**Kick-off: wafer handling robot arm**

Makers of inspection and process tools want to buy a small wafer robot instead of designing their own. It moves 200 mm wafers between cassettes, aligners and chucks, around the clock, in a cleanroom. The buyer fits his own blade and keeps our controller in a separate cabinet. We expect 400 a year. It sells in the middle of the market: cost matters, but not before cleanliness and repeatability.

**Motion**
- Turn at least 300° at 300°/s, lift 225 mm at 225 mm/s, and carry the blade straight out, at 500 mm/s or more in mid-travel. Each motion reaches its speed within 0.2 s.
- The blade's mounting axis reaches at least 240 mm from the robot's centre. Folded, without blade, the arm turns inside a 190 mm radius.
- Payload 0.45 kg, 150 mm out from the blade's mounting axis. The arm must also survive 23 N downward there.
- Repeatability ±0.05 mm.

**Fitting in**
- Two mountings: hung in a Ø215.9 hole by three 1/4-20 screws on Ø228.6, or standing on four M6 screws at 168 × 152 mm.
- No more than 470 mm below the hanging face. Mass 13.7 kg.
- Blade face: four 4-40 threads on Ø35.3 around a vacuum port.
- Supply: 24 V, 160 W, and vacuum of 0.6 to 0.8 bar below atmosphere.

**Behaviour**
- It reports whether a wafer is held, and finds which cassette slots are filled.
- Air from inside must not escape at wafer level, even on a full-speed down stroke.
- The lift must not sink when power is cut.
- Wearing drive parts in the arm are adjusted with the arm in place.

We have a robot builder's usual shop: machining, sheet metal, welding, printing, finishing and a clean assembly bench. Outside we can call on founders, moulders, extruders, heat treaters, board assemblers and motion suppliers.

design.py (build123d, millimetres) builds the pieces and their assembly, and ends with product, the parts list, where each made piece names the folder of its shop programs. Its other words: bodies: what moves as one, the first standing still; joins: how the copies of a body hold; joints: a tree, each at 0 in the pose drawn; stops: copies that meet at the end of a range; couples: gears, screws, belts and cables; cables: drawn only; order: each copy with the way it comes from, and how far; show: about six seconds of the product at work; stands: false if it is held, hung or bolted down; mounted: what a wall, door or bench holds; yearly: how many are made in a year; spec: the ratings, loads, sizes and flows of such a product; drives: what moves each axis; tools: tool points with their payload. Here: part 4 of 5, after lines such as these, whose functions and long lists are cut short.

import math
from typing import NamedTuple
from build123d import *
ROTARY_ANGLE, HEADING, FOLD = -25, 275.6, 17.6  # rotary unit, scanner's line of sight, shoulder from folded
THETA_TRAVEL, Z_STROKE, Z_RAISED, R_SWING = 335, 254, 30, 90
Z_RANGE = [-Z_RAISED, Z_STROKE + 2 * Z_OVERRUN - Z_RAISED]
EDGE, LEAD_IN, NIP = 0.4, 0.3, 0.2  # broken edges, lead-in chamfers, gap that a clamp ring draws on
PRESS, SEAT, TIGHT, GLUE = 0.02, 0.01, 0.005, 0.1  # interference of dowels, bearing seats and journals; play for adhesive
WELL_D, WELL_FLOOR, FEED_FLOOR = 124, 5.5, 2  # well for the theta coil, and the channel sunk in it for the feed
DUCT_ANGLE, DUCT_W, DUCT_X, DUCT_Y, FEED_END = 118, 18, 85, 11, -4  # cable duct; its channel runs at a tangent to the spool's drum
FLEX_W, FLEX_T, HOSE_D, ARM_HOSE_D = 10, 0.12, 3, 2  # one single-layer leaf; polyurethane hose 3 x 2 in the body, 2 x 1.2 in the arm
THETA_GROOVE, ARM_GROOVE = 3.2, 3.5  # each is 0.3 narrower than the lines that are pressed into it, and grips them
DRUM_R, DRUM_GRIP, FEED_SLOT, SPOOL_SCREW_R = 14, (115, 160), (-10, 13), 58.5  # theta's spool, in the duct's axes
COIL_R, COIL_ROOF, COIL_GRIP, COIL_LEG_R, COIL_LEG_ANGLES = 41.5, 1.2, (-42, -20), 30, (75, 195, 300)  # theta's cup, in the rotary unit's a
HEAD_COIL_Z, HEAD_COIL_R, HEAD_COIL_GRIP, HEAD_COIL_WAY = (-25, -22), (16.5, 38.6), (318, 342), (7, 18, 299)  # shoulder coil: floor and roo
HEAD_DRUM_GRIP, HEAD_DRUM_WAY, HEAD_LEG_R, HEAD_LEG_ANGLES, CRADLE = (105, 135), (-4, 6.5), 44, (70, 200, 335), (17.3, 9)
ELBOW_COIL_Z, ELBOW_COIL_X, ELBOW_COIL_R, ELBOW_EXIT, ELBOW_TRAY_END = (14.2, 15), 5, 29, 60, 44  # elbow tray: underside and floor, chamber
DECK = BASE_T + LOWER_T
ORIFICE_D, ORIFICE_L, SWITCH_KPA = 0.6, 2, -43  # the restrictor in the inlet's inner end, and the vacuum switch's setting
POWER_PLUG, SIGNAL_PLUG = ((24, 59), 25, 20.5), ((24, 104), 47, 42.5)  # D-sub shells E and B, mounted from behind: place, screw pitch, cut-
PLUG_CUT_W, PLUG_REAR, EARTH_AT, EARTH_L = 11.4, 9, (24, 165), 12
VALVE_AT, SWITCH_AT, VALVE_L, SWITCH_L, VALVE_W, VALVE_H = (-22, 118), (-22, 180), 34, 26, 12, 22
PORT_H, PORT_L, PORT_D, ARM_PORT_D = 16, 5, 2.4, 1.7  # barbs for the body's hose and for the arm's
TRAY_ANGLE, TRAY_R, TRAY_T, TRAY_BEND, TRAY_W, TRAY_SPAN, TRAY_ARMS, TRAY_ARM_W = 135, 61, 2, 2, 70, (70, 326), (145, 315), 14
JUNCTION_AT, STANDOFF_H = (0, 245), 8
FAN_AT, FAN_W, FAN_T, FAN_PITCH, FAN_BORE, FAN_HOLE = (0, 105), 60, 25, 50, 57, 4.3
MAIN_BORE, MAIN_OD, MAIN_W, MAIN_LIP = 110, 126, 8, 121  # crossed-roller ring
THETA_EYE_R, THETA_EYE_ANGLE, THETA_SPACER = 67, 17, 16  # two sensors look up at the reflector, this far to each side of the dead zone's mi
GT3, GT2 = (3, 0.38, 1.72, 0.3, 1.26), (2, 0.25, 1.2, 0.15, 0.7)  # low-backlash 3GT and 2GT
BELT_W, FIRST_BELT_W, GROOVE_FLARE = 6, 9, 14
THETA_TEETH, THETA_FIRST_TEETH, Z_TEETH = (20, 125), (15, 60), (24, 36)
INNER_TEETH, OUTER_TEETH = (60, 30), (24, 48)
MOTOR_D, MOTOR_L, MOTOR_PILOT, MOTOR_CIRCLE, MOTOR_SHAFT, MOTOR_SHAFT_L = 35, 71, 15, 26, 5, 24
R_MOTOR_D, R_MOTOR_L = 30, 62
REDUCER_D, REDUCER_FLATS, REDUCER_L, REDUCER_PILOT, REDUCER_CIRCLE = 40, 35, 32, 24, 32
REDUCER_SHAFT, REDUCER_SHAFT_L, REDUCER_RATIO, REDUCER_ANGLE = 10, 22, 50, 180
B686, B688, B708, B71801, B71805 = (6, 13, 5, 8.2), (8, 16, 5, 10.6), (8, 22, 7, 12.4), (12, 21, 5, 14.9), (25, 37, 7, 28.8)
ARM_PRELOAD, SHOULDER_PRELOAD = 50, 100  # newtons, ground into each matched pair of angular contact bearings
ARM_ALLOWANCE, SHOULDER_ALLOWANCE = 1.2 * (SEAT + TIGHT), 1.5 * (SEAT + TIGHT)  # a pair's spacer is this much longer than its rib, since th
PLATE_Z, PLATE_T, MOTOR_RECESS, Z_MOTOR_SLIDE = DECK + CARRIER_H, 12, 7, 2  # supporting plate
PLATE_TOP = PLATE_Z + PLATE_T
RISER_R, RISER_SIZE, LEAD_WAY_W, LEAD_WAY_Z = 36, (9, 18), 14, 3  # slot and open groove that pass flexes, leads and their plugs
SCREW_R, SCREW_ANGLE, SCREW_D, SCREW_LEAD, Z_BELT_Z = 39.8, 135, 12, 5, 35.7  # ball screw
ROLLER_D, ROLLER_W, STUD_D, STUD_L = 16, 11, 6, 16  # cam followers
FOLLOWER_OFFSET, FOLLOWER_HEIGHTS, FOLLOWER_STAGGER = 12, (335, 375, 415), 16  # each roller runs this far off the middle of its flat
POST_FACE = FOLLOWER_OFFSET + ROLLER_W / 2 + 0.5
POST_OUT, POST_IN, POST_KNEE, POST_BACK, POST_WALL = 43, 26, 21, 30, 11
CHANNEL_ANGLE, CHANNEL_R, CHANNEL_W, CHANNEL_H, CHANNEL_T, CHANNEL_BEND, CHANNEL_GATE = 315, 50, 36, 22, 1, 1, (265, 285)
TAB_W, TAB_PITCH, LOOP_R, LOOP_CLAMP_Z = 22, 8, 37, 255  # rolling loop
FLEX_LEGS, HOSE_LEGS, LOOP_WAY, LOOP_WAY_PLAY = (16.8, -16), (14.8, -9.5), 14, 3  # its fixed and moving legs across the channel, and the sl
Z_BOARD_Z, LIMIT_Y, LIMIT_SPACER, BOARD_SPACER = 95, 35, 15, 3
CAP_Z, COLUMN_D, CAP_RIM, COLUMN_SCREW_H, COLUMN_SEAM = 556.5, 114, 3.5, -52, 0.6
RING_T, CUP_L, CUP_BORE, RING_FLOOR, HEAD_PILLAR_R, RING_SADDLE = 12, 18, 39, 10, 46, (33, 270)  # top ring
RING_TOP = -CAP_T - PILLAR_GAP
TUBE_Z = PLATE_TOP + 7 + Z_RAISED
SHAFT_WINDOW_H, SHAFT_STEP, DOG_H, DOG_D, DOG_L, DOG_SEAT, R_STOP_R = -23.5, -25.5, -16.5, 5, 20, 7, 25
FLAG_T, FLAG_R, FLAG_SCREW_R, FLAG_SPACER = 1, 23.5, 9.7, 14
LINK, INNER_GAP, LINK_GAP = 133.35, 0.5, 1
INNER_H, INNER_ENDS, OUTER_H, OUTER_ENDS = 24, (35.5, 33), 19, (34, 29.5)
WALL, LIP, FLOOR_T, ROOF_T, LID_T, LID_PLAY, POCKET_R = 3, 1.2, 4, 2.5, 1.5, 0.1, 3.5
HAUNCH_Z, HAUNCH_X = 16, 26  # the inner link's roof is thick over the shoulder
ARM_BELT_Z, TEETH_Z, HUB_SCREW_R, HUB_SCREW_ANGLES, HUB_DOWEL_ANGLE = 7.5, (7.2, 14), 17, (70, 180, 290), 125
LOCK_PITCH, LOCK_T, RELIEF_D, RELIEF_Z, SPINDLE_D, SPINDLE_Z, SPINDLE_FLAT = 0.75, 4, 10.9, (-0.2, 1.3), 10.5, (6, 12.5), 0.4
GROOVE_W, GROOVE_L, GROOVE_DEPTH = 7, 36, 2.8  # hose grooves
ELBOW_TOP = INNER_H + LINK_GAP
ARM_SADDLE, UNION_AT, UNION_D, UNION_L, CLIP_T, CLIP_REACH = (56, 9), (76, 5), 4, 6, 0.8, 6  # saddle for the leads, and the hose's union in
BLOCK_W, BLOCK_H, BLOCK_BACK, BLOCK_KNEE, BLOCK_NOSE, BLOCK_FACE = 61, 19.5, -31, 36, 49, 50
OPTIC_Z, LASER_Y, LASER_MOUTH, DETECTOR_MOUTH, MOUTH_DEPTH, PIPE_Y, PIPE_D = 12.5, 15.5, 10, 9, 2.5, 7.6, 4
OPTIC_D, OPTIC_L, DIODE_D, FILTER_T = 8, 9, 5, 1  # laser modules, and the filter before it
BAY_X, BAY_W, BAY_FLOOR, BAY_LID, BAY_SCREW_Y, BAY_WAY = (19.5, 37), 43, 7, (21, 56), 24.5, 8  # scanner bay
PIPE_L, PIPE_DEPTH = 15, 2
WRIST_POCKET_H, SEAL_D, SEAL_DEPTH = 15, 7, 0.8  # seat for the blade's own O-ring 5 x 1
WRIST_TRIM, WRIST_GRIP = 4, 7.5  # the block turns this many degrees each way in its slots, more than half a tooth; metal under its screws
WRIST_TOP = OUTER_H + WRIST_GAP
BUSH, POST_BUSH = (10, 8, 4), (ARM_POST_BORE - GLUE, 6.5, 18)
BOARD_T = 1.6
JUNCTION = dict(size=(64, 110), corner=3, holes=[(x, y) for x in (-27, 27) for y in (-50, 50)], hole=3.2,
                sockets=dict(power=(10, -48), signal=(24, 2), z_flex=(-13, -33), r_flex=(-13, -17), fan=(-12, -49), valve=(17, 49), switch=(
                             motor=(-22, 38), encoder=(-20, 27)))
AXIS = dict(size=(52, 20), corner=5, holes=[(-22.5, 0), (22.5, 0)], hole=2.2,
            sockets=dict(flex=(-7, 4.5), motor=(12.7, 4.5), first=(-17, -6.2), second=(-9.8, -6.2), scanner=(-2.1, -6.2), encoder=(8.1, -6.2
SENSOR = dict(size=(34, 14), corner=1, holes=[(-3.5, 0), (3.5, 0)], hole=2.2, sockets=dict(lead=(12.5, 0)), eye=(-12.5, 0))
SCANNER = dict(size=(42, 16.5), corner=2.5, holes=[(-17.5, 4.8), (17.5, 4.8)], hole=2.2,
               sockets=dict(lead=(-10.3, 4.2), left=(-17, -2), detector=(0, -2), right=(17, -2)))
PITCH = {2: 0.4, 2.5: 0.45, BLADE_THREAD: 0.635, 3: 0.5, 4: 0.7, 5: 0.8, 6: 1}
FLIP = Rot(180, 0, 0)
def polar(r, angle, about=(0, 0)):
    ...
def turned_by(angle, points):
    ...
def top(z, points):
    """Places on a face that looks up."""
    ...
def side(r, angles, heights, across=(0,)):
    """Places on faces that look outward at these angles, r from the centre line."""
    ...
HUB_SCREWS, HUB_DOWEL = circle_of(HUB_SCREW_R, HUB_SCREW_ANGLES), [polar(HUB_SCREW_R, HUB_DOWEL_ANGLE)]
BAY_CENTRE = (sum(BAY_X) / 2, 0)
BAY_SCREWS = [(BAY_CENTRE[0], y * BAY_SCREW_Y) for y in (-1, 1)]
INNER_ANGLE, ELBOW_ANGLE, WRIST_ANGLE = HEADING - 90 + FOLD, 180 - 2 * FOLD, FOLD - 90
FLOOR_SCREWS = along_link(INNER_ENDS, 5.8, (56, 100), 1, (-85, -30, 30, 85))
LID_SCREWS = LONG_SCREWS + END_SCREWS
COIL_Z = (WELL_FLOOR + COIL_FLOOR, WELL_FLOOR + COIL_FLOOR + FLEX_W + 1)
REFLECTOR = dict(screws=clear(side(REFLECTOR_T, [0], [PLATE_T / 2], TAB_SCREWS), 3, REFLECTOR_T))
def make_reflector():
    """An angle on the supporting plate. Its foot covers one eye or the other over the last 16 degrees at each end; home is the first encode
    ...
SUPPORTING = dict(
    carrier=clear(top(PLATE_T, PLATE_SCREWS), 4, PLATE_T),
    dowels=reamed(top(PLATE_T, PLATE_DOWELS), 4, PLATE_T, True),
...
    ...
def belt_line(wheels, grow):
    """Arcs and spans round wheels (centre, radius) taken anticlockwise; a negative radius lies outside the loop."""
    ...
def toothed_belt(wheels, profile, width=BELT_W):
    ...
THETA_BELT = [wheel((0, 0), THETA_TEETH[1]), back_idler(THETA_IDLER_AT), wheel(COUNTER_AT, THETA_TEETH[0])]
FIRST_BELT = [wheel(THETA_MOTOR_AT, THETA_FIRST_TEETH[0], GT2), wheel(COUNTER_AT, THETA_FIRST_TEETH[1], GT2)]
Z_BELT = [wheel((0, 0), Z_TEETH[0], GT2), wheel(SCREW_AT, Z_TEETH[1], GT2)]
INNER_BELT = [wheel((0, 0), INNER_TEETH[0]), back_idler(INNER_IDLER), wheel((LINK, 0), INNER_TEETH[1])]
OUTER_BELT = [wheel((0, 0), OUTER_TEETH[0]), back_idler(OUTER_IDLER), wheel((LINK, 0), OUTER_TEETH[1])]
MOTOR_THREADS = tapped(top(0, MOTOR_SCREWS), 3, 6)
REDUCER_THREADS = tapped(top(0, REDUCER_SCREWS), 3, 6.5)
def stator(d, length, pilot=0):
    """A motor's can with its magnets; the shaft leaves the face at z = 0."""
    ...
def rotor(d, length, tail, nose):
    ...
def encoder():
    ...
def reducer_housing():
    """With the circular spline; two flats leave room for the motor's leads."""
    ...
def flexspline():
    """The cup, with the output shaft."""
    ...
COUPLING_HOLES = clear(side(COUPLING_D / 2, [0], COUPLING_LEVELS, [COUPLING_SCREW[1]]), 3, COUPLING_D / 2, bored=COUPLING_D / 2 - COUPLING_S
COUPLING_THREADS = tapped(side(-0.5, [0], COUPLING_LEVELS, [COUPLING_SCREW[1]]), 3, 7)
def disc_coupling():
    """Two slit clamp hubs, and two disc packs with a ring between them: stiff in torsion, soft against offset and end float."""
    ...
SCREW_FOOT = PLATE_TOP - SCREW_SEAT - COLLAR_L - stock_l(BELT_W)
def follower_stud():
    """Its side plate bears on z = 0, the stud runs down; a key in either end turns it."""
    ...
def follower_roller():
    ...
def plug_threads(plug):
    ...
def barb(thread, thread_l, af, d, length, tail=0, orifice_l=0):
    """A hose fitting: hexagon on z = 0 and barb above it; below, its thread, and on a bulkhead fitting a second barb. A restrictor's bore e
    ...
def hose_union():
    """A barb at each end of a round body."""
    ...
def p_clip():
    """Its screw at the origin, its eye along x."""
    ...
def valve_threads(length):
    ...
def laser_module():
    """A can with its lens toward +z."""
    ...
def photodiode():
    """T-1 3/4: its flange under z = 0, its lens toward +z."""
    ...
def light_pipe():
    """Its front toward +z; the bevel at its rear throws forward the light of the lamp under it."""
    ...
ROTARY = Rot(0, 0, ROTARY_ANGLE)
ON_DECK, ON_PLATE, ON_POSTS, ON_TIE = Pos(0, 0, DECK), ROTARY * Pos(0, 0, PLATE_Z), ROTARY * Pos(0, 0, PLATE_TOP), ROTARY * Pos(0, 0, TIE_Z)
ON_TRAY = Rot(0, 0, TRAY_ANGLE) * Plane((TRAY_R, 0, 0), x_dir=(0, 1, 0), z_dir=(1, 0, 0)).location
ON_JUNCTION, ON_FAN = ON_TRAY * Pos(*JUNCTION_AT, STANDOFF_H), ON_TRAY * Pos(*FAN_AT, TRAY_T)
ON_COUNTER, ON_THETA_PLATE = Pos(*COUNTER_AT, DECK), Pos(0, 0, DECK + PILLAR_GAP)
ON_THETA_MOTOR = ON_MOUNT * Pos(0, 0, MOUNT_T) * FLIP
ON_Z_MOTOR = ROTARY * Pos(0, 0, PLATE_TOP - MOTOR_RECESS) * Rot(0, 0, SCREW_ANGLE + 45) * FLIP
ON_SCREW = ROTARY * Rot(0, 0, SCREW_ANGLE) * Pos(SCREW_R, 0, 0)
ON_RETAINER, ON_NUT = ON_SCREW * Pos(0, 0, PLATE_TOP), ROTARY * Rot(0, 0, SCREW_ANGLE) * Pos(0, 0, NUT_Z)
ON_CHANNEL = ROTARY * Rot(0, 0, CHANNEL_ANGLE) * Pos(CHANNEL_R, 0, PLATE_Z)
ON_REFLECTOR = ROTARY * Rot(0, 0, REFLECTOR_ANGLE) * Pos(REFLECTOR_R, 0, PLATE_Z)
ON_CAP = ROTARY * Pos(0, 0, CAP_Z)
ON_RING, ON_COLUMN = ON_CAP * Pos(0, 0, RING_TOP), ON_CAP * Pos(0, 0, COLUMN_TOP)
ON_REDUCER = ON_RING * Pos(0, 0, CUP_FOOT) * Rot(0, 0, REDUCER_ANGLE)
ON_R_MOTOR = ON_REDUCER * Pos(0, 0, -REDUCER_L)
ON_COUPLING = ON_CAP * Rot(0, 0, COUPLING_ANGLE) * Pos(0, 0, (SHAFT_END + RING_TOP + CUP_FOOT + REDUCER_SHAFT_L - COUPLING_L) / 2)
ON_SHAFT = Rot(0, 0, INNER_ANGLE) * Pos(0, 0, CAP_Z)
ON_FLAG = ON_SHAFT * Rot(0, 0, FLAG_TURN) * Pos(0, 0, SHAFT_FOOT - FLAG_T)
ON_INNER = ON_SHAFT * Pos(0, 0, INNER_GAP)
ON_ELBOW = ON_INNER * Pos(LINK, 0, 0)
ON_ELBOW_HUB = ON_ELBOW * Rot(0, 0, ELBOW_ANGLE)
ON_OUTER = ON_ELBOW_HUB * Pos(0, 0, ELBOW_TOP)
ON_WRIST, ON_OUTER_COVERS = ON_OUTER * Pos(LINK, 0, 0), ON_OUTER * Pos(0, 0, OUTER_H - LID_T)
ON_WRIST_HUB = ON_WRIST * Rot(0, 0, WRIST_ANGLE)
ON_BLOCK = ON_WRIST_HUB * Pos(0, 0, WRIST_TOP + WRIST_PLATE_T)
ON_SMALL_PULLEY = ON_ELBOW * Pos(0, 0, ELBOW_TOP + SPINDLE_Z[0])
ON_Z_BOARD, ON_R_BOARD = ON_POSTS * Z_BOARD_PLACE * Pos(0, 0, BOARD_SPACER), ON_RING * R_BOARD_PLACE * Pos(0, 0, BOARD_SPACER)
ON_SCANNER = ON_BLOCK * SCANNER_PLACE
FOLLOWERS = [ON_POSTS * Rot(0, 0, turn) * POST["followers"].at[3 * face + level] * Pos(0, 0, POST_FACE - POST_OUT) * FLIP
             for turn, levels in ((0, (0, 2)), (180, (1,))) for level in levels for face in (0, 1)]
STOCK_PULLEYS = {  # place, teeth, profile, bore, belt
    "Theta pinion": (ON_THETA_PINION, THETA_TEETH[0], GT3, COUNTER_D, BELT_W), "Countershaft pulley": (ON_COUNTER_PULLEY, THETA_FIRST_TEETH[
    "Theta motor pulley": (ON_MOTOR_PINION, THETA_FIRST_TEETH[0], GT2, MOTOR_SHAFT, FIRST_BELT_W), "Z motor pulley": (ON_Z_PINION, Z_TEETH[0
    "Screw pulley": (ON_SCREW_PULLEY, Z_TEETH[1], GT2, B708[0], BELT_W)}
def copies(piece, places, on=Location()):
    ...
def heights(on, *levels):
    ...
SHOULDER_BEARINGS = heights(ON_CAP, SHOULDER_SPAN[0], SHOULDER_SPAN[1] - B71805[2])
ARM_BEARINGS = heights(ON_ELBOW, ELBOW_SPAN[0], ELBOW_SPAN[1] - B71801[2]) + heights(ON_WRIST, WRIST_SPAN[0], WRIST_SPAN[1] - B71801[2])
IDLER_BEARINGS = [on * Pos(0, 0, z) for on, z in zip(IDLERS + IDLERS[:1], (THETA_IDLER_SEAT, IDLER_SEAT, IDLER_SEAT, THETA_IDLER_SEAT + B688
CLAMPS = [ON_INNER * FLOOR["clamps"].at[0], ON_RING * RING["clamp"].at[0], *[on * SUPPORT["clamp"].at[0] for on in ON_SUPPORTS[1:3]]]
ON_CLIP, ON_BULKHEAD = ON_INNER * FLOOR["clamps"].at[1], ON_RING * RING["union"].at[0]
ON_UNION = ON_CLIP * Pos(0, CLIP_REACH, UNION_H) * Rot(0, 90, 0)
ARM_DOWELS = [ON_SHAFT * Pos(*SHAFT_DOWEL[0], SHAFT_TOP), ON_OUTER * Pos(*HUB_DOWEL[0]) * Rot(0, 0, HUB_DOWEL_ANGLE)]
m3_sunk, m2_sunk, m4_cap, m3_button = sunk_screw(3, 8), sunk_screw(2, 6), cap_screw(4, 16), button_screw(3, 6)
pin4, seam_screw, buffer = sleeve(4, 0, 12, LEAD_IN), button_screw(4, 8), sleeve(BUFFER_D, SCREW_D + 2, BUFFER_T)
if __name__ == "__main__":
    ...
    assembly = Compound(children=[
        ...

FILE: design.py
        *copies(m4_cap, SUPPORTING["posts"].seats, ON_PLATE),  # Post screw
        *copies(follower_stud(), FOLLOWERS),  # Follower stud
        *copies(follower_roller(), FOLLOWERS),  # Follower roller
        ON_TIE * make_tie_plate(),  # Tie plate-1
        *copies(sunk_screw(4, 16), TIE["posts"].seats, ON_TIE),  # Tie screw
        ON_CHANNEL * make_cable_channel(),  # Cable channel-1
        *copies(m3_button, CHANNEL["ends"].seats, ON_CHANNEL),  # Channel screw
        ON_REFLECTOR * make_reflector(),  # Reflector-1
        *copies(m3_button, REFLECTOR["screws"].seats, ON_REFLECTOR),  # Reflector screw

        ROTARY * Pos(0, 0, TUBE_Z) * make_guide_tube(),  # Guide tube-1
        ON_NUT * make_nut_bracket(),  # Nut bracket-1
        *copies(seam_screw, BRACKET["tube"].seats, ON_NUT),  # Bracket screw
        ON_RING * make_top_ring(),  # Top ring-1
        *copies(cap_screw(3, 16), RING["tube"].seats, ON_RING),  # Tube screw
        ON_BULKHEAD * barb(5, RING_T, 7, ARM_PORT_D, 1.5 + PORT_L, tail=PORT_L),  # Bulkhead union-1
        ON_REDUCER * reducer_housing(),  # R reducer-1
        ON_REDUCER * flexspline(),  # Flexspline-1
        ON_R_MOTOR * Pos(0, 0, 4) * sleeve(26.8, MOTOR_SHAFT, 7, LEAD_IN),  # Wave generator-1
        ON_R_MOTOR * stator(R_MOTOR_D, R_MOTOR_L),  # R motor-1
        ON_R_MOTOR * rotor(R_MOTOR_D, R_MOTOR_L, 10, 11),  # R rotor-1
        ON_R_MOTOR * Pos(0, 0, -R_MOTOR_L) * encoder(),  # R encoder-1
        *copies(cap_screw(3, 12), RING["reducer"].seats, ON_RING),  # Reducer screw
        ON_COLUMN * make_column_cover(),  # Column cover-1
        *copies(sunk_screw(2.5, 8), COLUMN["screws"].seats, ON_COLUMN),  # Column screw
        ON_CAP * make_column_cap(),  # Column cap-1
        ON_CAP * make_shoulder_pulley(),  # Shoulder pulley-1
        *copies(m3_sunk, CAP["pulley"].seats, ON_CAP),  # Pulley screw
        ON_CAP * make_shoulder_tray(),  # Shoulder tray-1
        *copies(cap_screw(3, 10), HEAD_TRAY["screws"].seats, ON_CAP),  # Leg screw
        *copies(inner_ring(B71805), SHOULDER_BEARINGS),  # 71805 inner ring
        *copies(outer_ring(B71805), SHOULDER_BEARINGS),  # 71805 outer ring

        ON_SHAFT * make_shoulder_shaft(),  # Shoulder shaft-1
        ON_SHAFT * make_shoulder_spool(),  # Shoulder spool-1
        SHOULDER_BEARINGS[0] * Pos(0, 0, B71805[2] - SHOULDER_ALLOWANCE / 2) * make_shoulder_spacer(),  # Shoulder spacer-1
        ON_SHAFT * side(DOG_SEAT, [0], [DOG_H])[0] * sleeve(DOG_D, 0, DOG_L, 0.5),  # Shoulder dog-1
        ON_COUPLING * disc_coupling(),  # Coupling-1

        *copies(cap_screw(3, 10), COUPLING_HOLES.seats, ON_COUPLING),  # Coupling screw
        ON_FLAG * make_home_flag(),  # Home flag-1
        *copies(button_screw(2.5, 6), FLAG["screws"].seats, ON_FLAG),  # Flag screw
        ON_INNER * make_inner_link(),  # Inner link-1
        *copies(sunk_screw(3, 12), INNER["shaft"].seats, ON_INNER),  # Shoulder screw
        *copies(diamond_pin(3, 5, 3), ARM_DOWELS),  # Arm dowel
        *copies(blanking_plug(), INNER["plug"].at, ON_INNER),  # Blanking plug
        ON_INNER * make_inner_link_floor(),  # Inner link floor-1
        *copies(sunk_screw(3, 10), FLOOR["screws"].seats, ON_INNER),  # Floor screw
        ON_INNER * Pos(0, 0, ARM_BELT_Z) * toothed_belt(INNER_BELT, GT3),  # Inner belt-1
        ON_ELBOW * make_elbow_post(),  # Elbow post-1
        ON_ELBOW * Pos(0, 0, ELBOW_TOP + SPINDLE_Z[1]) * make_elbow_bush(),  # Elbow bush-1
        ON_CLIP * p_clip(),  # Union clip-1
        ON_UNION * hose_union(),  # Hose union-1
        ON_WRIST * make_wrist_post(),  # Wrist post-1
        *copies(sunk_screw(3, 6), FLOOR["post"].seats, ON_INNER),  # Elbow post screw
        *copies(sunk_screw(2.5, 8), WRIST_POST["link"].seats, ON_WRIST),  # Wrist post screw
        *copies(inner_ring(B71801), ARM_BEARINGS),  # 71801 inner ring
        *copies(outer_ring(B71801), ARM_BEARINGS),  # 71801 outer ring
        ARM_BEARINGS[0] * Pos(0, 0, B71801[2] - ARM_ALLOWANCE / 2) * make_elbow_spacer(),  # Elbow spacer-1
        ARM_BEARINGS[2] * Pos(0, 0, B71801[2] - ARM_ALLOWANCE / 2) * make_wrist_spacer(),  # Wrist spacer-1
        *copies(lock_nut(), heights(ON_ELBOW, ELBOW_SPAN[1]) + heights(ON_WRIST, WRIST_SPAN[1])),  # Lock nut
        ON_ELBOW_HUB * make_elbow_hub(),  # Elbow hub-1
        ON_SMALL_PULLEY * make_elbow_pulley(),  # Elbow pulley-1
        ON_OUTER * make_outer_link(),  # Outer link-1
        ON_OUTER * make_elbow_tray(),  # Elbow tray-1
        *copies(sunk_screw(3, 10), OUTER["hub"].seats, ON_OUTER),  # Elbow screw
        ON_OUTER * Pos(0, 0, ARM_BELT_Z) * toothed_belt(OUTER_BELT, GT3),  # Outer belt-1
        ON_OUTER_COVERS * make_outer_link_cover(),  # Outer link cover-1
        ON_OUTER_COVERS * make_wrist_end_cover(),  # Wrist end cover-1
        *copies(m2_sunk, top(OUTER_H, LID_SCREWS), ON_OUTER),  # Cover screw

        ON_WRIST_HUB * make_wrist_hub(),  # Wrist hub-1
        ON_WRIST_HUB * Pos(0, 0, WRIST_TOP) * make_wrist_plate(),  # Wrist plate-1
        ON_BLOCK * make_wrist_block(),  # Wrist block-1
        *copies(cap_screw(3, 16), top(WRIST_GRIP, HUB_SCREWS), ON_BLOCK),  # Wrist screw
        ON_BLOCK * Pos(0, 0, WRIST_POCKET_H) * FLIP * barb(3, 3, 5, ARM_PORT_D, 6),  # Wrist fitting-1
        *copies(laser_module(), BLOCK["lasers"].seats, ON_BLOCK),  # Laser
        ON_BLOCK * side(BAY_X[1], [0], [OPTIC_Z])[0] * photodiode(),  # Detector-1
        ON_BLOCK * BLOCK["detector"].seats[0] * sleeve(DETECTOR_MOUTH - GLUE, 0, FILTER_T),  # Filter-1
        *copies(light_pipe(), BLOCK["pipes"].at, ON_BLOCK * Pos(-PIPE_DEPTH, 0, 0)),  # Light pipe
        ON_SCANNER * make_scanner_board(),  # Scanner board-1
        ON_BLOCK * Pos(0, 0, BLOCK_H - LID_T) * make_scanner_lid(),  # Scanner lid-1
        *copies(m2_sunk, top(BLOCK_H, BAY_SCREWS), ON_BLOCK),  # Lid screw
    ])

# ---------------------------------------------------------------- the product

def each(name, *numbers):
    """Copies by number; one number n stands for the first n."""
    return [f"{name}-{n}" for n in (range(1, numbers[0] + 1) if len(numbers) == 1 else range(numbers[0], numbers[1] + 1))]


def one(*names):
    return [f"{name}-1" for name in names]


def point(place, x=0, y=0, z=0):
    return [round(v, 3) for v in (place * Pos(x, y, z)).position]


def way(place, x=0, y=0, z=1):
    return [round(v, 5) for v in ((place * Pos(x, y, z)).position - place.position).normalized()]


def made(name, material, finish, **more):
    return {name: {"folder": name.lower().replace(" ", "_"), "material": material, "finish": finish, **more}}


def bought(what, *names, **more):
    return {name: {"bought": what, **more} for name in names}


def threads(holes):
    return [{"male": False, "d": holes.d, "pitch": PITCH[holes.d], "from": point(at), "to": point(at, z=-holes.depth)} for at in holes.at]


def thread(male, d, pitch, start, end):
    return [{"male": male, "d": d, "pitch": pitch, "from": [0, 0, start], "to": [0, 0, end]}]


def pulley_piece(name):
    _, teeth, profile, bore, belt = STOCK_PULLEYS[name]
    return bought(f"timing pulley {profile[0]}GT, {teeth} teeth, for a belt {belt} wide, bore {bore}", name, material=ALU, finish="aluminium",
                  threads=threads(stock_set_screws(teeth, profile, bore, belt)))


def belt_piece(name, wheels, profile, width=BELT_W):
    length = profile[0] * round(belt_line(wheels, profile[1]).length / profile[0])
    return bought(f"toothed belt {profile[0]}GT, {length} x {width}, {profile[0]} mm pitch, polyurethane with aramid cords", name, material="TPU", finish="black rubber")


ALU, SHEET, TURNING, STAINLESS = "aluminium 6061-T6", "aluminium 5052-H32", "stainless steel 303", "stainless steel 304"
PAINTED, PALE, BLACK, BRIGHT = "#cfc496 paint", "#cfc496 anodised", "#1c1a16 anodised", "aluminium"
THETA_SERVO = "DC servo motor 24 V 60 W, 0.125 N m at 4600 rpm, with 1000-line RS-422 encoder"
Z_SERVO = "DC servo motor 24 V 60 W, 0.125 N m at 4600 rpm, with 1000-line RS-422 encoder and spring-applied brake 0.2 N m, 24 V 6 W"
R_SERVO = "DC servo actuator 24 V 30 W, 0.06 N m at 4800 rpm, with size 11 strain wave reducer 50:1 and 1000-line RS-422 encoder"
BALL_SCREW, MAIN_BEARING = "ball screw 12 x 5, preloaded", "crossed roller bearing 110 x 126 x 8"
FOLLOWER, SCREW_PAIR = "cam follower 16 x 11, crowned, eccentric M6 stud", "angular contact bearing 708, 8 x 22 x 7, 25 degrees, ground for a preloaded pair"
ARM_PAIR, SHOULDER_PAIR = [f"angular contact bearing {number}, {size[0]} x {size[1]} x {size[2]}, 25 degrees, ground for a pair with {newtons} N of preload"
                           for number, size, newtons in ((71801, B71801, ARM_PRELOAD), (71805, B71805, SHOULDER_PRELOAD))]

PIECES = {
    **made("Base plate", ALU, BLACK), **made("Lower flange", ALU, BRIGHT), **made("Support", ALU, BRIGHT), **made("Top flange", ALU, PALE),
    **made("Right cover", SHEET, PAINTED), **made("Left cover", SHEET, PAINTED), **made("Connector panel", SHEET, BLACK),
    **made("Coil pan", ALU, BLACK), **made("Board tray", SHEET, BRIGHT), **made("Theta motor mount", SHEET, BRIGHT), **made("Motor guard", ALU, BRIGHT),
    **made("Outer clamp ring", STAINLESS, "stainless steel"), **made("Inner clamp ring", STAINLESS, "stainless steel"), **made("Reflector", SHEET, BRIGHT),
    **made("Rotary carrier", ALU, BRIGHT), **made("Theta motor plate", ALU, BRIGHT), **made("Pillar", TURNING, "stainless steel"),
    **made("Countershaft", TURNING, "stainless steel"), **made("Eccentric", TURNING, "stainless steel"),
    **made("Supporting plate", ALU, BRIGHT), **made("Bearing retainer", ALU, BRIGHT), **made("Follower post", ALU, BRIGHT),
    **made("Tie plate", ALU, BRIGHT), **made("Cable channel", SHEET, BRIGHT), **made("Guide tube", "steel C45", "chrome"), **made("Nut bracket", ALU, BRIGHT),
    **made("Top ring", ALU, BRIGHT), **made("Column cap", ALU, PALE), **made("Column cover", SHEET, PAINTED), **made("Shoulder shaft", TURNING, "stainless steel"),
    **made("Home flag", STAINLESS, "stainless steel"), **made("Shoulder pulley", ALU, BRIGHT), **made("Inner link", ALU, PALE), **made("Inner link floor", ALU, PALE),
    **made("Elbow post", TURNING, "stainless steel"), **made("Wrist post", TURNING, "stainless steel"), **made("Elbow hub", ALU, BRIGHT), **made("Elbow pulley", ALU, BRIGHT),
    **made("Outer link", ALU, PALE), **made("Outer link cover", SHEET, PALE), **made("Wrist hub", ALU, BRIGHT), **made("Wrist plate", SHEET, PALE),
    **made("Shoulder spacer", TURNING, "stainless steel"), **made("Elbow spacer", TURNING, "stainless steel"), **made("Wrist spacer", TURNING, "stainless steel"),
    **made("Wrist end cover", SHEET, PALE), **made("Wrist block", ALU, BLACK), **made("Scanner lid", SHEET, BLACK),
    **made("Junction board", "FR4", "green plastic"), **made("Axis board", "FR4", "green plastic"), **made("Sensor board", "FR4", "green plastic"), **made("Scanner board", "FR4", "green plastic"),
    **made("Theta eccentric", TURNING, "stainless steel"), **made("Window sill", "foam", "black rubber"), **made("Fan duct", "PA12", "black plastic"),
    **made("Coil spool", "PA12", "white plastic"), **made("Coil cup", "PA12", "white plastic"), **made("Shoulder tray", "PA12", "white plastic"),
    **made("Shoulder spool", "PA12", "white plastic"), **made("Elbow tray", "PA12", "white plastic"), **made("Elbow bush", "PA12", "white plastic"),

    **bought(THETA_SERVO, "Theta motor", material="steel", finish="black paint", grams=250, threads=threads(MOTOR_THREADS)),
    **bought(THETA_SERVO, "Theta rotor", material="steel", finish="steel", grams=95), **bought(THETA_SERVO, "Theta encoder", material="PC", finish="black plastic", grams=20),
    **bought(Z_SERVO, "Z motor", material="steel", finish="black paint", grams=250, threads=threads(MOTOR_THREADS)),
    **bought(Z_SERVO, "Z rotor", material="steel", finish="steel", grams=100), **bought(Z_SERVO, "Z brake", material="steel", finish="zinc steel", grams=80),
    **bought(Z_SERVO, "Z encoder", material="PC", finish="black plastic", grams=20),
    **bought(R_SERVO, "R reducer", material="steel", finish="steel", grams=100, threads=threads(REDUCER_THREADS)),
    **bought(R_SERVO, "Flexspline", material="steel", finish="steel", grams=40), **bought(R_SERVO, "Wave generator", material="steel", finish="steel", grams=15),
    **bought(R_SERVO, "R motor", material="steel", finish="black paint", grams=160), **bought(R_SERVO, "R rotor", material="steel", finish="steel", grams=60),
    **bought(R_SERVO, "R encoder", material="PC", finish="black plastic", grams=20),
    **bought(BALL_SCREW, "Ball screw", material="steel", finish="steel", grams=320, threads=thread(True, 6, 1, SCREW_FOOT - 8, SCREW_FOOT + 0.5)),
    **bought(BALL_SCREW, "Ball nut", material="steel", finish="steel", grams=100),
    **bought(MAIN_BEARING, "Main bearing outer ring", material="steel", finish="steel", grams=90), **bought(MAIN_BEARING, "Main bearing inner ring", material="steel", finish="steel", grams=80),
    **bought(FOLLOWER, "Follower stud", material="steel", finish="steel", grams=9, threads=thread(True, STUD_D, 1, -STUD_L, -8)),
    **bought(FOLLOWER, "Follower roller", material="steel", finish="steel", grams=10),
    **{f"{size} {ring} ring": {"bought": f"BEARING {size}"} for size in (686, 688) for ring in ("inner", "outer")},
    **bought(ARM_PAIR, "71801 inner ring", material="steel", finish="steel", grams=2), **bought(ARM_PAIR, "71801 outer ring", material="steel", finish="steel", grams=4),
    **bought(SHOULDER_PAIR, "71805 inner ring", material="steel", finish="steel", grams=8), **bought(SHOULDER_PAIR, "71805 outer ring", material="steel", finish="steel", grams=13),
    **bought(SCREW_PAIR, "708 inner ring", material="steel", finish="steel", grams=4), **bought(SCREW_PAIR, "708 outer ring", material="steel", finish="steel", grams=8),
    **bought("double disc coupling 29 x 34, clamp hubs 10 and 10, 4 N m", "Coupling", material=ALU, finish=BRIGHT, grams=45, threads=threads(COUPLING_THREADS)),
    **{name: piece for pulley in STOCK_PULLEYS for name, piece in pulley_piece(pulley).items()},
    **belt_piece("Theta belt", THETA_BELT, GT3), **belt_piece("Theta motor belt", FIRST_BELT, GT2, FIRST_BELT_W), **belt_piece("Z belt", Z_BELT, GT2),
    **belt_piece("Inner belt", INNER_BELT, GT3), **belt_piece("Outer belt", OUTER_BELT, GT3),
    **bought("slotted ring nut M12 x 0.75, 18 x 4", "Lock nut", material="steel", finish="blackened steel", threads=thread(False, B71801[0], LOCK_PITCH, 0, LOCK_T)),
    **bought("diamond dowel pin, hardened and ground, press-fit shank 4 m6 x 6, head 3.96 h6 x 6", "Diamond pin", material="steel", finish="steel"),
    **bought("diamond dowel pin, hardened and ground, press-fit shank 3 m6 x 5, head 2.96 h6 x 3", "Arm dowel", material="steel", finish="steel"),
    **bought("ISO2338 6x12", "Stop pin"), **bought("urethane sleeve 12 x 6 x 6", "Stop pad", material="TPU", finish="#b5651d plastic"),
    **{name: {"bought": "cable bush {:g} x {:g} x {:g}".format(*sizes), "material": "PA6", "finish": "black plastic"} for name, sizes in (("Cable bush", BUSH), ("Post bush", POST_BUSH))},
    **bought("urethane buffer ring 20 x 14 x 24", "Lower buffer", "Upper buffer", material="TPU", finish="#b5651d plastic"),
    **bought("bearing spacer ring 8 x 12 x 3", "Screw collar", material="steel", finish="steel"),
    **bought("fan 60 x 60 x 25, 24 V 2.4 W, 11 l/s in free air, 60 Pa shut", "Fan", material="PBT-GF30", finish="black plastic", grams=80),
    **bought("self-adhesive closed-cell foam tape 3 x 2", "Duct seal", material="foam", finish="black rubber"),
    **bought("P-clip 4, M3", "Union clip", material="PA6", finish="white plastic"), **bought("barbed union for hose 2 x 1.2", "Hose union", material="brass", finish="nickel"),
    **bought("bulkhead reducing union M5, barbs for hose 3 x 2 and 2 x 1.2", "Bulkhead union", material="brass", finish="nickel", threads=thread(True, 5, 0.8, 0, -RING_T)),
    **bought("cable tie saddle M3", "Cable clamp", material="PA6", finish="white plastic"),
    **bought("snap-in blanking plug 17.5", "Blanking plug", material="LDPE", finish="grey plastic"),
    **{name: {"bought": f"spacer 4 x 2.2 x {length}", "material": "brass", "finish": "brass"}
       for name, length in (("Theta spacer", THETA_SPACER), ("Long spacer", LIMIT_SPACER), ("Flag spacer", FLAG_SPACER), ("Short spacer", BOARD_SPACER))},
    **bought("D-sub jack screw 4-40, M3 x 6", "Jack screw", material="brass", finish="nickel", threads=thread(True, 3, 0.5, 0, -6)),
    **bought("D-sub 9 panel plug, 7.5 A a pin", "Power connector", material="steel", finish="zinc steel", grams=8, threads=threads(plug_threads(POWER_PLUG))),
    **bought("D-sub HD 44 panel socket, shell B", "Signal connector", material="steel", finish="zinc steel", grams=14, threads=threads(plug_threads(SIGNAL_PLUG))),
    **bought(f"bulkhead hose barb M5 with {ORIFICE_D} orifice, in one piece", "Vacuum inlet", material="brass", finish="brass", threads=thread(True, 5, 0.8, 0, -3)),
    **bought("barb M3 with gasket, for hose 2 x 1.2", "Wrist fitting", material="brass", finish="brass", threads=thread(True, 3, 0.5, 0, -3)),
    **bought("3/2 vacuum solenoid valve 24 V 1 W", "Vacuum valve", material=ALU, finish=BRIGHT, grams=20, threads=threads(valve_threads(VALVE_L))),
    **bought(f"in-line vacuum switch 24 V, 0 to -100 kPa, set to {SWITCH_KPA} kPa", "Vacuum switch", material=ALU, finish="blue paint", grams=12, threads=threads(valve_threads(SWITCH_L))),
    **bought("laser diode module with line lens, 650 nm, class 2, 5 V 0.15 W, 8 x 9", "Laser", material="brass", finish="#3a2c1c plastic", grams=2),
    **bought("PIN photodiode with lens, 5 mm T-1 3/4", "Detector", material="PC", finish="clear"),
    **bought("band-pass filter 650 nm, 8.9 x 1", "Filter", material="glass", finish="chrome"),
    **bought("right-angle light pipe 4 x 15", "Light pipe", material="PC", finish="clear"),

    # Set screws, lock nuts, thin nuts and all screws that ride on a moving axis go in with removable, low-outgassing threadlocker
    **bought("ISO4762 M5x16", "Base screw"), **bought("ISO4762 M5x12", "Dog screw"), **bought("ISO4762 M4x10", "Mount screw"),
    **bought("ISO4762 M4x16", "Support screw", "Post screw", "Pan screw", "Retainer screw"), **bought("ISO4762 M4x20", "Plate screw"), **bought("ISO4762 M4x50", "Pillar screw"),
    **bought("ISO4762 M3x10", "Coupling screw", "Leg screw"), **bought("ISO4762 M3x12", "Reducer screw"), **bought("ISO4762 M3x16", "Ball nut screw", "Tube screw", "Wrist screw"),
    **bought("ISO4762 M2x5", "Board screw"), **bought("ISO4762 M2x8", "Axis board screw"), **bought("ISO4762 M2x20", "Limit screw", "Theta sensor screw"),
    **bought("ISO7380 M4x8", "Seam screw", "Panel screw", "Bracket screw", finish="stainless steel"), **bought("ISO7380 M2.5x6", "Flag screw"),
    **bought("ISO7380 M3x6", "Clamp screw", "Valve screw", "Junction screw", "Channel screw", "Reflector screw", "Tray screw", "Spool screw"), **bought("ISO7380 M3x10", "Z motor screw"),
    **bought("ISO7380 M2.5x14", "Eccentric screw"), **bought("ISO7380 M2.5x20", "Theta eccentric screw"),
    **bought("ISO10642 M4x16", "Tie screw"), **bought("ISO10642 M3x6", "Elbow post screw", finish="stainless steel"),
    **bought("ISO10642 M3x8", "Clamp ring screw", "Theta motor screw", "Pulley screw", finish="stainless steel"), **bought("ISO4762 M3x30", "Fan screw"),
    **bought("ISO10642 M3x10", "Floor screw", "Elbow screw", finish="stainless steel"),
    **bought("ISO10642 M3x12", "Shoulder screw", finish="stainless steel"), **bought("ISO10642 M2.5x8", "Column screw", "Wrist post screw", finish="stainless steel"),
    **bought("ISO10642 M2x6", "Cover screw", "Lid screw", finish="stainless steel"),
    **bought("ISO4026 M3x4", "Set screw"), **bought("ISO4035 M6", "Thin nut"), **bought("ISO7040 M6", "Screw nut"), **bought("ISO4032 M4", "Earth nut"),
    **bought("ISO2338 4x12", "Dowel"), **bought(f"ISO2338 {DOG_D}x{DOG_L}", "Shoulder dog"),
    **bought(f"STANDOFF M3x{STANDOFF_H}", "Standoff"), **bought("CLINCH M3", "Fan nut"), **bought(f"STUD M4x{EARTH_L}", "Earth stud"),
}

BODIES = {
    "chassis": one("Base plate"),
    "rotary unit": one("Rotary carrier", "Main bearing inner ring", "Inner clamp ring", "Reflector", "Supporting plate", "Z motor", "Z brake", "Z encoder", "Z belt", "Bearing retainer",
                       "Lower buffer", "Upper buffer", "Tie plate", "Cable channel", "Axis board", "Dog screw", "Motor guard", "Coil cup")
    + each("Clamp ring screw", 9, 14) + each("Dowel", 2, 4) + ["Diamond pin-2"] + each("Plate screw", 4) + each("Z motor screw", 4) + each("Retainer screw", 2)
    + each("708 outer ring", 2) + each("686 outer ring", 3, 3) + each("Follower post", 2) + each("Post screw", 4) + each("Follower stud", 6) + each("Thin nut", 6)
    + each("Tie screw", 4) + each("Channel screw", 4) + each("Reflector screw", 2) + each("Sensor board", 3, 4) + each("Long spacer", 4) + each("Limit screw", 4)
    + each("Short spacer", 2) + each("Axis board screw", 2) + each("Leg screw", 3),
    "column": one("Guide tube", "Nut bracket", "Ball nut", "Top ring", "R reducer", "R motor", "R encoder", "Column cover", "Column cap", "Shoulder pulley", "Shoulder tray", "Bulkhead union")
    + each("Ball nut screw", 2) + each("Bracket screw", 2) + each("Tube screw", 4) + each("Reducer screw", 4) + each("Column screw", 4) + each("Pulley screw", 4) + each("Leg screw", 4, 6)
    + each("Pillar", 4, 7) + each("Pillar screw", 4, 7) + each("71805 outer ring", 2) + each("Short spacer", 3, 4) + each("Axis board screw", 3, 4)
    + each("Stop pin", 2, 3) + each("Stop pad", 2, 3) + each("Sensor board", 5, 6) + each("Flag spacer", 4) + each("Limit screw", 5, 8) + ["Axis board-2", "Cable clamp-2", "Clamp screw-2"],
    "inner link": one("Inner link", "Shoulder shaft", "Shoulder spacer", "Shoulder dog", "Flexspline", "Coupling", "Home flag", "Arm dowel", "Shoulder spool", "Inner link floor", "Inner belt",
                      "Elbow post", "Elbow spacer", "Lock nut", "Elbow pulley", "Elbow bush", "Cable bush", "Cable clamp", "Clamp screw", "Union clip", "Hose union", "Eccentric", "Eccentric screw")
    + each("71805 inner ring", 2) + each("Flag screw", 2) + each("Shoulder screw", 4) + each("Floor screw", len(FLOOR_SCREWS)) + each("Elbow post screw", 3) + each("71801 inner ring", 2)
    + each("Coupling screw", 2) + each("Set screw", 11, 12) + each("Blanking plug", 2) + ["Clamp screw-5", "688 inner ring-2"],
    "outer link": one("Outer link", "Elbow hub", "Outer belt", "Outer link cover", "Wrist end cover", "Wrist post", "Wrist spacer", "Post bush", "Elbow tray")
    + each("71801 outer ring", 2) + each("Elbow screw", 3) + each("Cover screw", len(LID_SCREWS)) + each("Wrist post screw", 4) + each("71801 inner ring", 3, 4)
    + ["Cable bush-2", "Arm dowel-2", "Lock nut-2", "Eccentric-2", "Eccentric screw-2", "688 inner ring-3"],
    "wrist": one("Wrist block", "Wrist hub", "Wrist plate", "Wrist fitting", "Detector", "Filter", "Scanner board", "Scanner lid")
    + each("71801 outer ring", 3, 4) + each("Wrist screw", 3) + each("Laser", 2) + each("Light pipe", 2) + each("Board screw", 2) + each("Lid screw", 2),
    "countershaft": one("Countershaft", "Theta pinion", "Countershaft pulley") + each("Set screw", 4) + each("686 inner ring", 2),
    "theta rotor": one("Theta rotor", "Theta motor pulley") + each("Set screw", 5, 6),
    "Z rotor": one("Z rotor", "Z motor pulley") + each("Set screw", 7, 8),
    "ball screw": one("Ball screw", "Screw pulley", "Screw collar", "Screw nut") + each("708 inner ring", 2) + each("Set screw", 9, 10) + ["686 inner ring-3"],
    "R rotor": one("R rotor", "Wave generator"),
    **{f"idler {n}": [f"688 outer ring-{n}"] for n in (1, 2, 3, 4)},
    **{f"roller {n}": [f"Follower roller-{n}"] for n in range(1, 7)},
}


def pressed(names, into):
    return [[name, into, "press"] for name in names]


JOINS = [
    *pressed(one("Dowel", "Diamond pin"), "Base plate-1"), *pressed(["Dowel-2", "Diamond pin-2"], "Rotary carrier-1"), *pressed(each("Dowel", 3, 4), "Supporting plate-1"),
    *pressed(one("Arm dowel", "Shoulder dog"), "Shoulder shaft-1"), *pressed(["Arm dowel-2"], "Elbow hub-1"), *pressed(one("Earth stud"), "Connector panel-1"),
    *pressed(each("Standoff", 4) + each("Fan nut", 4), "Board tray-1"), *pressed(["Stop pin-1"], "Coil pan-1"), *pressed(each("Stop pin", 2, 3), "Shoulder pulley-1"),
    *[[plug, "Inner link-1", "snap"] for plug in each("Blanking plug", 2)], ["Union clip-1", "Hose union-1", "clamp"],
    ["Coupling-1", "Flexspline-1", "clamp"], ["Coupling-1", "Shoulder shaft-1", "clamp"],
    *pressed(["686 outer ring-1"], "Lower flange-1"), *pressed(["686 outer ring-3"], "Tie plate-1"), *pressed(each("686 inner ring", 2), "Countershaft-1"),
    *[[ring, stud, "glue"] for ring, stud in zip(each("688 inner ring", 4), ["Theta eccentric-1", *each("Eccentric", 2), "Theta eccentric-1"])],
    *pressed(each("708 outer ring", 2), "Supporting plate-1"),
    *pressed(each("71805 outer ring", 2), "Shoulder pulley-1"), *pressed(each("71805 inner ring", 2), "Shoulder shaft-1"),
    *pressed(each("71801 outer ring", 2), "Elbow hub-1"), *pressed(each("71801 outer ring", 3, 4), "Wrist hub-1"),
    *pressed(each("71801 inner ring", 2), "Elbow post-1"), *pressed(each("71801 inner ring", 3, 4), "Wrist post-1"),
    ["Lower buffer-1", "Bearing retainer-1", "glue"], ["Upper buffer-1", "Tie plate-1", "glue"], ["Motor guard-1", "Supporting plate-1", "glue"],
    *[[f"Stop pad-{n}", f"Stop pin-{n}", "glue"] for n in (1, 2, 3)],
    ["Shoulder spool-1", "Shoulder shaft-1", "glue"], ["Duct seal-1", "Fan duct-1", "glue"], *[[sill, "Connector panel-1", "glue"] for sill in each("Window sill", 2)],
    *[[bush, seat, "glue"] for bush, seat in zip(each("Cable bush", 2) + one("Elbow bush", "Post bush"), one("Shoulder shaft", "Wrist post", "Elbow post", "Wrist post"))],
    *[[name, "Wrist block-1", "glue"] for name in each("Laser", 2) + each("Light pipe", 2) + one("Detector", "Filter")],
]


def hinge(name, on, moves, place, **more):
    return {"name": name, "type": "hinge", "on": on, "moves": moves, "at": point(place), "axis": way(place), **more}


R_RANGE = [-R_SWING - FOLD, R_SWING - FOLD]
JOINTS = [
    hinge("theta", "chassis", "rotary unit", Pos(0, 0, DECK - MAIN_W / 2), range=[-THETA_TRAVEL / 2, THETA_TRAVEL / 2]),
    # Z runs from buffer to buffer; its working stroke lies between the limit switches. Theta and R meet their stop pins 1 and 3 degrees beyond their ranges.
    {"name": "Z", "type": "slide", "on": "rotary unit", "moves": "column", "at": [0, 0, FOLLOWER_HEIGHTS[1]], "axis": [0, 0, 1], "range": Z_RANGE},
    hinge("R", "column", "inner link", ON_CAP, range=R_RANGE),
    hinge("elbow", "inner link", "outer link", ON_ELBOW * Pos(0, 0, INNER_H / 2), range=[-2 * v for v in R_RANGE[::-1]]),
    hinge("wrist", "outer link", "wrist", ON_WRIST * Pos(0, 0, OUTER_H / 2), range=R_RANGE),
    hinge("countershaft", "chassis", "countershaft", ON_COUNTER),
    hinge("theta rotor", "chassis", "theta rotor", ON_THETA_MOTOR * FLIP),
    hinge("ball screw", "rotary unit", "ball screw", ON_SCREW * Pos(0, 0, PLATE_TOP)),
    hinge("Z rotor", "rotary unit", "Z rotor", ON_Z_MOTOR * FLIP),
    hinge("R rotor", "column", "R rotor", ON_R_MOTOR),
    *[hinge(f"idler {n}", on, f"idler {n}", at) for n, on, at in zip((1, 2, 3, 4), ("chassis", "inner link", "outer link", "chassis"), IDLER_BEARINGS)],
    *[hinge(f"roller {n}", "rotary unit", f"roller {n}", at * Pos(0, 0, POST_FACE)) for n, at in enumerate(FOLLOWERS, 1)],
]

COUPLES = [
    {"follows": "countershaft", "drive": "theta", "ratio": THETA_TEETH[1] / THETA_TEETH[0], "between": one("Theta pinion", "Rotary carrier"), "belt": "Theta belt-1"},
    {"follows": "theta rotor", "drive": "countershaft", "ratio": THETA_FIRST_TEETH[1] / THETA_FIRST_TEETH[0], "between": one("Theta motor pulley", "Countershaft pulley"), "belt": "Theta motor belt-1"},
    {"follows": "ball screw", "drive": "Z", "ratio": -360 / SCREW_LEAD, "between": one("Ball screw", "Ball nut"), "unit": True},
    {"follows": "Z rotor", "drive": "ball screw", "ratio": Z_TEETH[1] / Z_TEETH[0], "between": one("Z motor pulley", "Screw pulley"), "belt": "Z belt-1"},
    {"follows": "R rotor", "drive": "R", "ratio": -REDUCER_RATIO, "between": one("Wave generator", "Flexspline"), "unit": True},
    # Each link's driving pulley stands still on the body before it and the link carries the belt round it, so an open belt turns the hub backward.
    {"follows": "elbow", "drive": "R", "ratio": -INNER_TEETH[0] / INNER_TEETH[1], "between": one("Elbow hub", "Shoulder pulley"), "belt": "Inner belt-1"},
    {"follows": "wrist", "drive": "elbow", "ratio": -OUTER_TEETH[0] / OUTER_TEETH[1], "between": one("Wrist hub", "Elbow pulley"), "belt": "Outer belt-1"},
    *[{"follows": f"roller {n}", "drive": "Z", "between": [f"Follower roller-{n}", "Guide tube-1"], "friction": True} for n in range(1, 7)],
]

THIN_D, LEAD_D, LOOM_D, BOND_D, BEND, FOLD_R = 1, 2, 4, 0.8, 3.3, 2  # ribbon and sensor leads, motor leads, power loom, bonding leads; bends in diameters; a flex's fixed folds
LEAF_LANES, HOSE_LANE = [(k + 0.5) * FLEX_T for k in range(4)], THETA_GROOVE - HOSE_D / 2  # across theta's grooves: the Z flex, the column flex and the hose
ARM_HOSE, ARM_PAIRS, ARM_BOND = (2.5, 1), ((1.3, 0.5), (1.3, 1.5)), (0.4, 0.4)  # each line's lane across the arm's grooves, and its rise above their floors
ARM_BEND = BEND * ARM_HOSE_D
COIL_STEP, THETA_TURNS, ARM_TURNS, ELBOW_EYE = 30, 3, 2, (8.5, 4, 152)  # the elbow coil's first curl: its centre, radius and start
LOOP_BOTTOM, OVER_SHOULDER, UNDER_POST, OVER_SADDLE = 105, 18.3, 1.4, 3.8
Z_LEAD_R, Z_RISER_R, R_LEAD_R, WRIST_LEAD_Z, EYE_LEAD_R = 18.9, 33.5, 19.6, 13.3, 39.5
ON_DUCT, ON_LOOP = Rot(0, 0, DUCT_ANGLE), ROTARY * Rot(0, 0, CHANNEL_ANGLE) * Pos(LOOP_R, 0)


class Mark(NamedTuple):
    """A corner of a cable's way, with its radius if it has one of its own; or, with a heading, a point that it passes."""
    body: str
    at: Vector
    radius: float = 0
    heading: Vector = None


def via(body, place, *corners, radius=0):
    return [Mark(body, (place * Pos(*corner)).position, radius) for corner in corners]

def socket(body, place, board, name, rise=11):
    """Out of a board's socket, square to the board."""
    return via(body, place * Pos(*board["sockets"][name], BOARD_T), (0, 0, 0), (0, 0, rise))


def cable(d, finish, marks):
    """Straight from corner to corner; sharp corners take the least bend, gentle ones all the room that they have."""
    spans = [b.at - a.at for a, b in zip(marks, marks[1:])]
    turns = [0, *[0 if mark.heading else before.get_angle(after) for mark, before, after in zip(marks[1:], spans, spans[1:])], 0]
    least = [(mark.radius or max(BEND * d, FOLD_R)) * math.tan(math.radians(turn / 2)) for mark, turn in zip(marks, turns)]
    stations = [(marks[0].body, marks[0].at, spans[0])]
    for k, (mark, before, after) in enumerate(zip(marks[1:], spans, spans[1:]), 1):
        room = min(before.length / 2, before.length - least[k - 1], after.length / 2, after.length - least[k + 1], 15)
        reach = max(least[k], room) if turns[k] < 50 else least[k]
        stations += [(mark.body, mark.at, mark.heading)] if mark.heading else [
            (mark.body, mark.at - before.normalized() * reach, before), (mark.body, mark.at + after.normalized() * reach, after)]
    stations.append((marks[-1].body, marks[-1].at, spans[-1]))
    stations = [a for a, b in zip(stations, stations[1:]) if (b[1] - a[1]).dot(a[2].normalized()) > 0.5] + stations[-1:]
    return {"d": d, "finish": finish, "through": [[body, [round(v, 2) for v in at], [round(v, 3) for v in heading.normalized()]] for body, at, heading in stations]}


def coil(bodies, place, angles, radii, levels, centres=(0, 0)):
    """Along one groove, round in an even spiral, and along the other; angles are the ends of the two grooves."""
    def at(angle, share):
        r, z, x = [a + (b - a) * share for a, b in (radii, levels, centres)]
        return (place * Pos(*polar(r, angle, (x, 0)), z)).position

    start, free, caught, end = angles
    ahead, runs, marks = math.copysign(1, end - start), [(a, b, math.ceil(abs(b - a) / COIL_STEP)) for a, b in zip(angles, angles[1:])], []
    for angle in [a + (b - a) * k / n for a, b, n in runs for k in range(n)] + [end]:
        share = min(max((angle - free) / (caught - free), 0), 1)
        growth = ahead / (caught - free) if 0 < share < 1 else 0
        marks.append(Mark(bodies[share > 0.5], at(angle, share), heading=at(angle + ahead, share + growth) - at(angle - ahead, share - growth)))
    return marks


def theta_coil(lane, z):
    """From the spool's groove three times round to the cup's, and up the riser."""
    r, level, turn = COIL_R - THETA_GROOVE + lane, sum(COIL_Z) / 2, ROTARY_ANGLE - DUCT_ANGLE + 360 * (THETA_TURNS + 1)
    (x, y), = turned_by(COIL_GRIP[1], [(r, 3)])
    marks = coil(("chassis", "rotary unit"), ON_DUCT, (90, DRUM_GRIP[1], COIL_GRIP[0] + turn, COIL_GRIP[1] + turn), (DRUM_R + lane, r), (z, level))
    return marks + via("rotary unit", ROTARY, (x, y, level), (x, 2, level), (x, 2, PLATE_TOP + 10))


def flex_feed(name, rise, lane):
    """From the junction board down beside the fan and the duct; flat along the sunk channel; folded up at the drum's face, and on edge from there."""
    beside, low, z = -FAN_W / 2 - 5 - lane, FEED_FLOOR + 0.1 + lane, COIL_Z[0] + FLEX_W / 2 + 0.1
    y, x = DRUM_R - FLEX_W / 2, FLEX_W / 2
    marks = socket("chassis", ON_JUNCTION * Pos(lane, 0), JUNCTION, name, rise) + via("chassis", ON_TRAY, (beside, 190, 20), (beside, TRAY_SPAN[0] - 6, 16))
    marks += via("chassis", ON_DUCT, (DUCT_X - lane, y, DECK + 10), (DUCT_X - lane, y, low), (x, y, low), (x, DRUM_R + lane, low), (x, DRUM_R + lane, z))
    return marks + theta_coil(lane, z)


def hose_feed():
    """Across the tray and down beside the fan and the duct; along the sunk channel, and up a ramp to the drum."""
    beside, y, low, z = -FAN_W / 2 - 2, DRUM_R + HOSE_LANE, FEED_FLOOR + HOSE_D / 2 + 0.1, COIL_Z[0] + HOSE_D / 2 + 0.1
    marks = via("chassis", ON_TRAY, (-beside, 178, 24), (beside, 178, 22), (beside, TRAY_SPAN[0] - 4, 16))
    marks += via("chassis", ON_DUCT, (DUCT_X, y, DECK + 12), (DUCT_X, y, low), (FEED_SLOT[1] - 2, y, low), (3.5, y, z))
    return marks + theta_coil(HOSE_LANE, z)


def lift_loop(outside, legs, drop, bottom):
    """Up beside the channel, in at its gate, and round the hanging loop."""
    gate, r = CHANNEL_GATE[1] - drop, (legs[0] - legs[1]) / 2
    marks = via("rotary unit", ON_LOOP, (0, outside, LOOP_BOTTOM), (0, outside, gate), (0, legs[0], gate))
    return marks + via("rotary unit", ON_LOOP, (0, legs[0], bottom), radius=r) + via("column", ON_LOOP, (0, legs[1], bottom), radius=r)


def column_leaf(lane):
    """On from the loop through tie plate and top ring, where a tie on the saddle carries it."""
    inset, head = lane - sum(LEAF_LANES[2:]) / 2, OVER_SADDLE + 1
    marks = flex_feed("r_flex", 19, lane) + lift_loop(22 + inset, (FLEX_LEGS[0] - inset, FLEX_LEGS[1] + inset), 14 - inset, LOOP_BOTTOM + inset)
    marks += via("column", ON_LOOP, (0, FLEX_LEGS[1] + inset, CAP_Z + RING_TOP + head + inset)) + via("column", CLAMPS[1], (4, 0, head + inset), (-6, 0, head + inset))
    return marks + socket("column", ON_R_BOARD * Pos(0, -inset), AXIS, "flex", 8 + inset)[::-1]


def under_tray(lane, rise):
    """Under the tie on the head's saddle, and up at the opening in the shoulder tray."""
    (x, y), z = polar(HEAD_COIL_R[1] - ARM_GROOVE + lane, HEAD_COIL_WAY[2] - 3 - 1.6 * rise), OVER_SADDLE + 1.3 + rise
    return via("column", CLAMPS[1], (-5, -3 - lane, z), (4, -3 - lane, z)) + via("column", ON_RING, (x, y, z)) + via("column", ON_CAP, (x, y, HEAD_COIL_Z[0] + rise))


def shoulder_coil(lane, rise):
    """From the tray's groove twice round to the spool's, in at the shaft's window, and up into the inner link."""
    r, z, last, turn = HEAD_COIL_R[0] + lane, HEAD_COIL_Z[0] + rise, HEAD_DRUM_GRIP[1] + COIL_STEP / 2, INNER_ANGLE - ROTARY_ANGLE + 360 * ARM_TURNS
    y, over = 0.6 - lane, rise - ARM_HOSE[1]
    marks = coil(("column", "inner link"), ON_CAP, (*HEAD_COIL_GRIP, HEAD_DRUM_GRIP[0] + turn, last + turn), (HEAD_COIL_R[1] - ARM_GROOVE + lane, r), (z, z))
    marks += via("inner link", ON_SHAFT, ((r - y * math.sin(math.radians(last))) / math.cos(math.radians(last)), y, z), radius=ARM_BEND + lane - ARM_HOSE[0])
    marks += via("inner link", ON_SHAFT, (-2 - over, y, z), radius=ARM_BEND - over)
    return marks + via("inner link", ON_INNER, (-2 - over, y, OVER_SHOULDER + rise), (HAUNCH_X + 11, y, OVER_SHOULDER + rise), radius=ARM_BEND + over)


def on_arm_saddle(lane, rise):
    return via("inner link", CLAMPS[0], *[(x, 1.5 - lane, OVER_SADDLE + rise) for x in (-6, 3.5)])


def past_union(lane, rise):
    return via("inner link", ON_INNER, (UNION_AT[0] + 6, ARM_SADDLE[1] + 1.5 - lane, FLOOR_T + 1.8 + rise))


def under_post(body, place, y, rise):
    """Along a link's floor and groove to the hollow post at its end."""
    z, over = UNDER_POST + rise, rise - ARM_HOSE[1]
    return via(body, place, (LINK - GROOVE_L - 2, y, FLOOR_T + 0.5 + rise), (LINK - GROOVE_L + 10, y, z), (LINK + 1.2 - over, y, z), radius=ARM_BEND - over)


def elbow_coil(lane, rise):
    """Up the elbow post and over its bell mouth, which turns the bundle over; twice round the tray, and out along its groove."""
    (centre, curl, start), over, end = ELBOW_EYE, rise - ARM_HOSE[1], ELBOW_EXIT - 360 * ARM_TURNS
    r, z, y = ELBOW_COIL_R - ARM_GROOVE + lane, ELBOW_COIL_Z[1] + ARM_HOSE[1] - over, 1.6 - lane
    marks = under_post("inner link", ON_INNER, y, rise) + via("inner link", ON_ELBOW, (1.2 - over, y, ELBOW_TOP + z + 0.3), radius=ARM_BEND - over)
    marks += coil(("inner link", "outer link"), ON_OUTER, (start, start, end, end), (curl + lane, r), (z + 0.3, z), (centre, ELBOW_COIL_X))[1:]
    return marks + via("outer link", ON_OUTER * ELBOW_EXIT_PLACE, (r, -ELBOW_COIL_R, z), (r, 6 - ELBOW_TRAY_END, z))


def to_wrist(lane, rise):
    rise = ARM_HOSE_D - rise
    return via("outer link", ON_OUTER, (76, lane + 0.5, FLOOR_T + 0.5 + rise)) + under_post("outer link", ON_OUTER, lane - 1.6, rise)


def z_lead(d, r, length, y, name):
    """From the Z servo down inside its guard, along the plate's groove and up the riser to its board."""
    z, angle = ON_Z_MOTOR.position.Z + length, math.degrees(math.asin(y / Z_LEAD_R))
    floor = PLATE_Z + LEAD_WAY_Z + 1
    corners = via("rotary unit", ROTARY, (*polar(r + d / 3, angle), z), (*polar(Z_LEAD_R, angle), z - 8), (*polar(Z_LEAD_R, angle), floor), (Z_RISER_R, y, floor), (Z_RISER_R, y, PLATE_TOP + 10))
    return cable(d, "black rubber", corners + socket("rotary unit", ON_Z_BOARD, AXIS, name, 12)[::-1])


def limit_lead(place, name, *down):
    """Round the back of the first post; the upper one runs down its bevel."""
    start = socket("rotary unit", place, SENSOR, "lead", 4.6)
    back, x, z = POST_OUT + 1.5, POST_FACE - LIMIT_SPACER - BOARD_T - 4.6, start[0].at.Z
    knee, low = POST_BACK + (0.6 if down else 3.5), min(z, Z_BOARD_Z)
    corners = [(x, back, z), (knee, back, z), *[(*polar(53, 45), level) for level in (z, *down) if down], (back + 0.5, knee, low), (back + 3.5, POST_FACE - 7, low)]
    return cable(THIN_D, "grey plastic", start + via("rotary unit", ROTARY, *corners) + socket("rotary unit", ON_Z_BOARD, AXIS, name)[::-1])


def r_lead(r, z, lane, name):
    """From the R servo up past the reducer's flat, through the top ring's slot and out under the flag to its board."""
    turn = REDUCER_L - CUP_FOOT + FLAG_SPACER - 1
    corners = via("column", ON_R_MOTOR, (r, lane, z), (R_LEAD_R, lane, z + 18), (R_LEAD_R, lane, turn), (30 - lane, 9 + lane, turn))
    return cable(LEAD_D, "black rubber", corners + socket("column", ON_R_BOARD, AXIS, name, 15)[::-1])


def eye_lead(place, z, start, name):
    """From one of R's eyes down past its board's edge, and round inside the pillars to the column's board."""
    x, aside = SENSOR["sockets"]["lead"][0], SENSOR["size"][1] / 2 + 2
    marks = socket("column", place, SENSOR, "lead", 9) + via("column", place, (x, aside, BOARD_T + 9), (x, aside, z - FLAG_SPACER))
    marks += via("column", ON_RING, *[(*polar(EYE_LEAD_R, a), z) for a in range(start + 30, 200, 20)])
    return cable(THIN_D, "grey plastic", marks + socket("column", ON_R_BOARD, AXIS, name, z - BOARD_SPACER - BOARD_T)[::-1])


def scanner_pair(finish, pin, line):
    """One of the scanner's two twisted pairs, from the column's board through the whole arm."""
    x, y = SCANNER["sockets"]["lead"]
    marks = socket("column", ON_R_BOARD * Pos(pin, 0, 0), AXIS, "scanner", 9 + line[1])
    marks += [mark for part in (under_tray, shoulder_coil, on_arm_saddle, past_union, elbow_coil, to_wrist) for mark in part(*line)]
    marks += via("wrist", ON_BLOCK, (2.6, pin, 0), (2.6, pin, WRIST_LEAD_Z), (BAY_CENTRE[0] - y + pin, pin, WRIST_LEAD_Z))
    return cable(THIN_D, finish, marks + via("wrist", ON_SCANNER, (x, y - pin, WRIST_LEAD_Z - BAY_FLOOR), (x, y - pin, BOARD_T)))
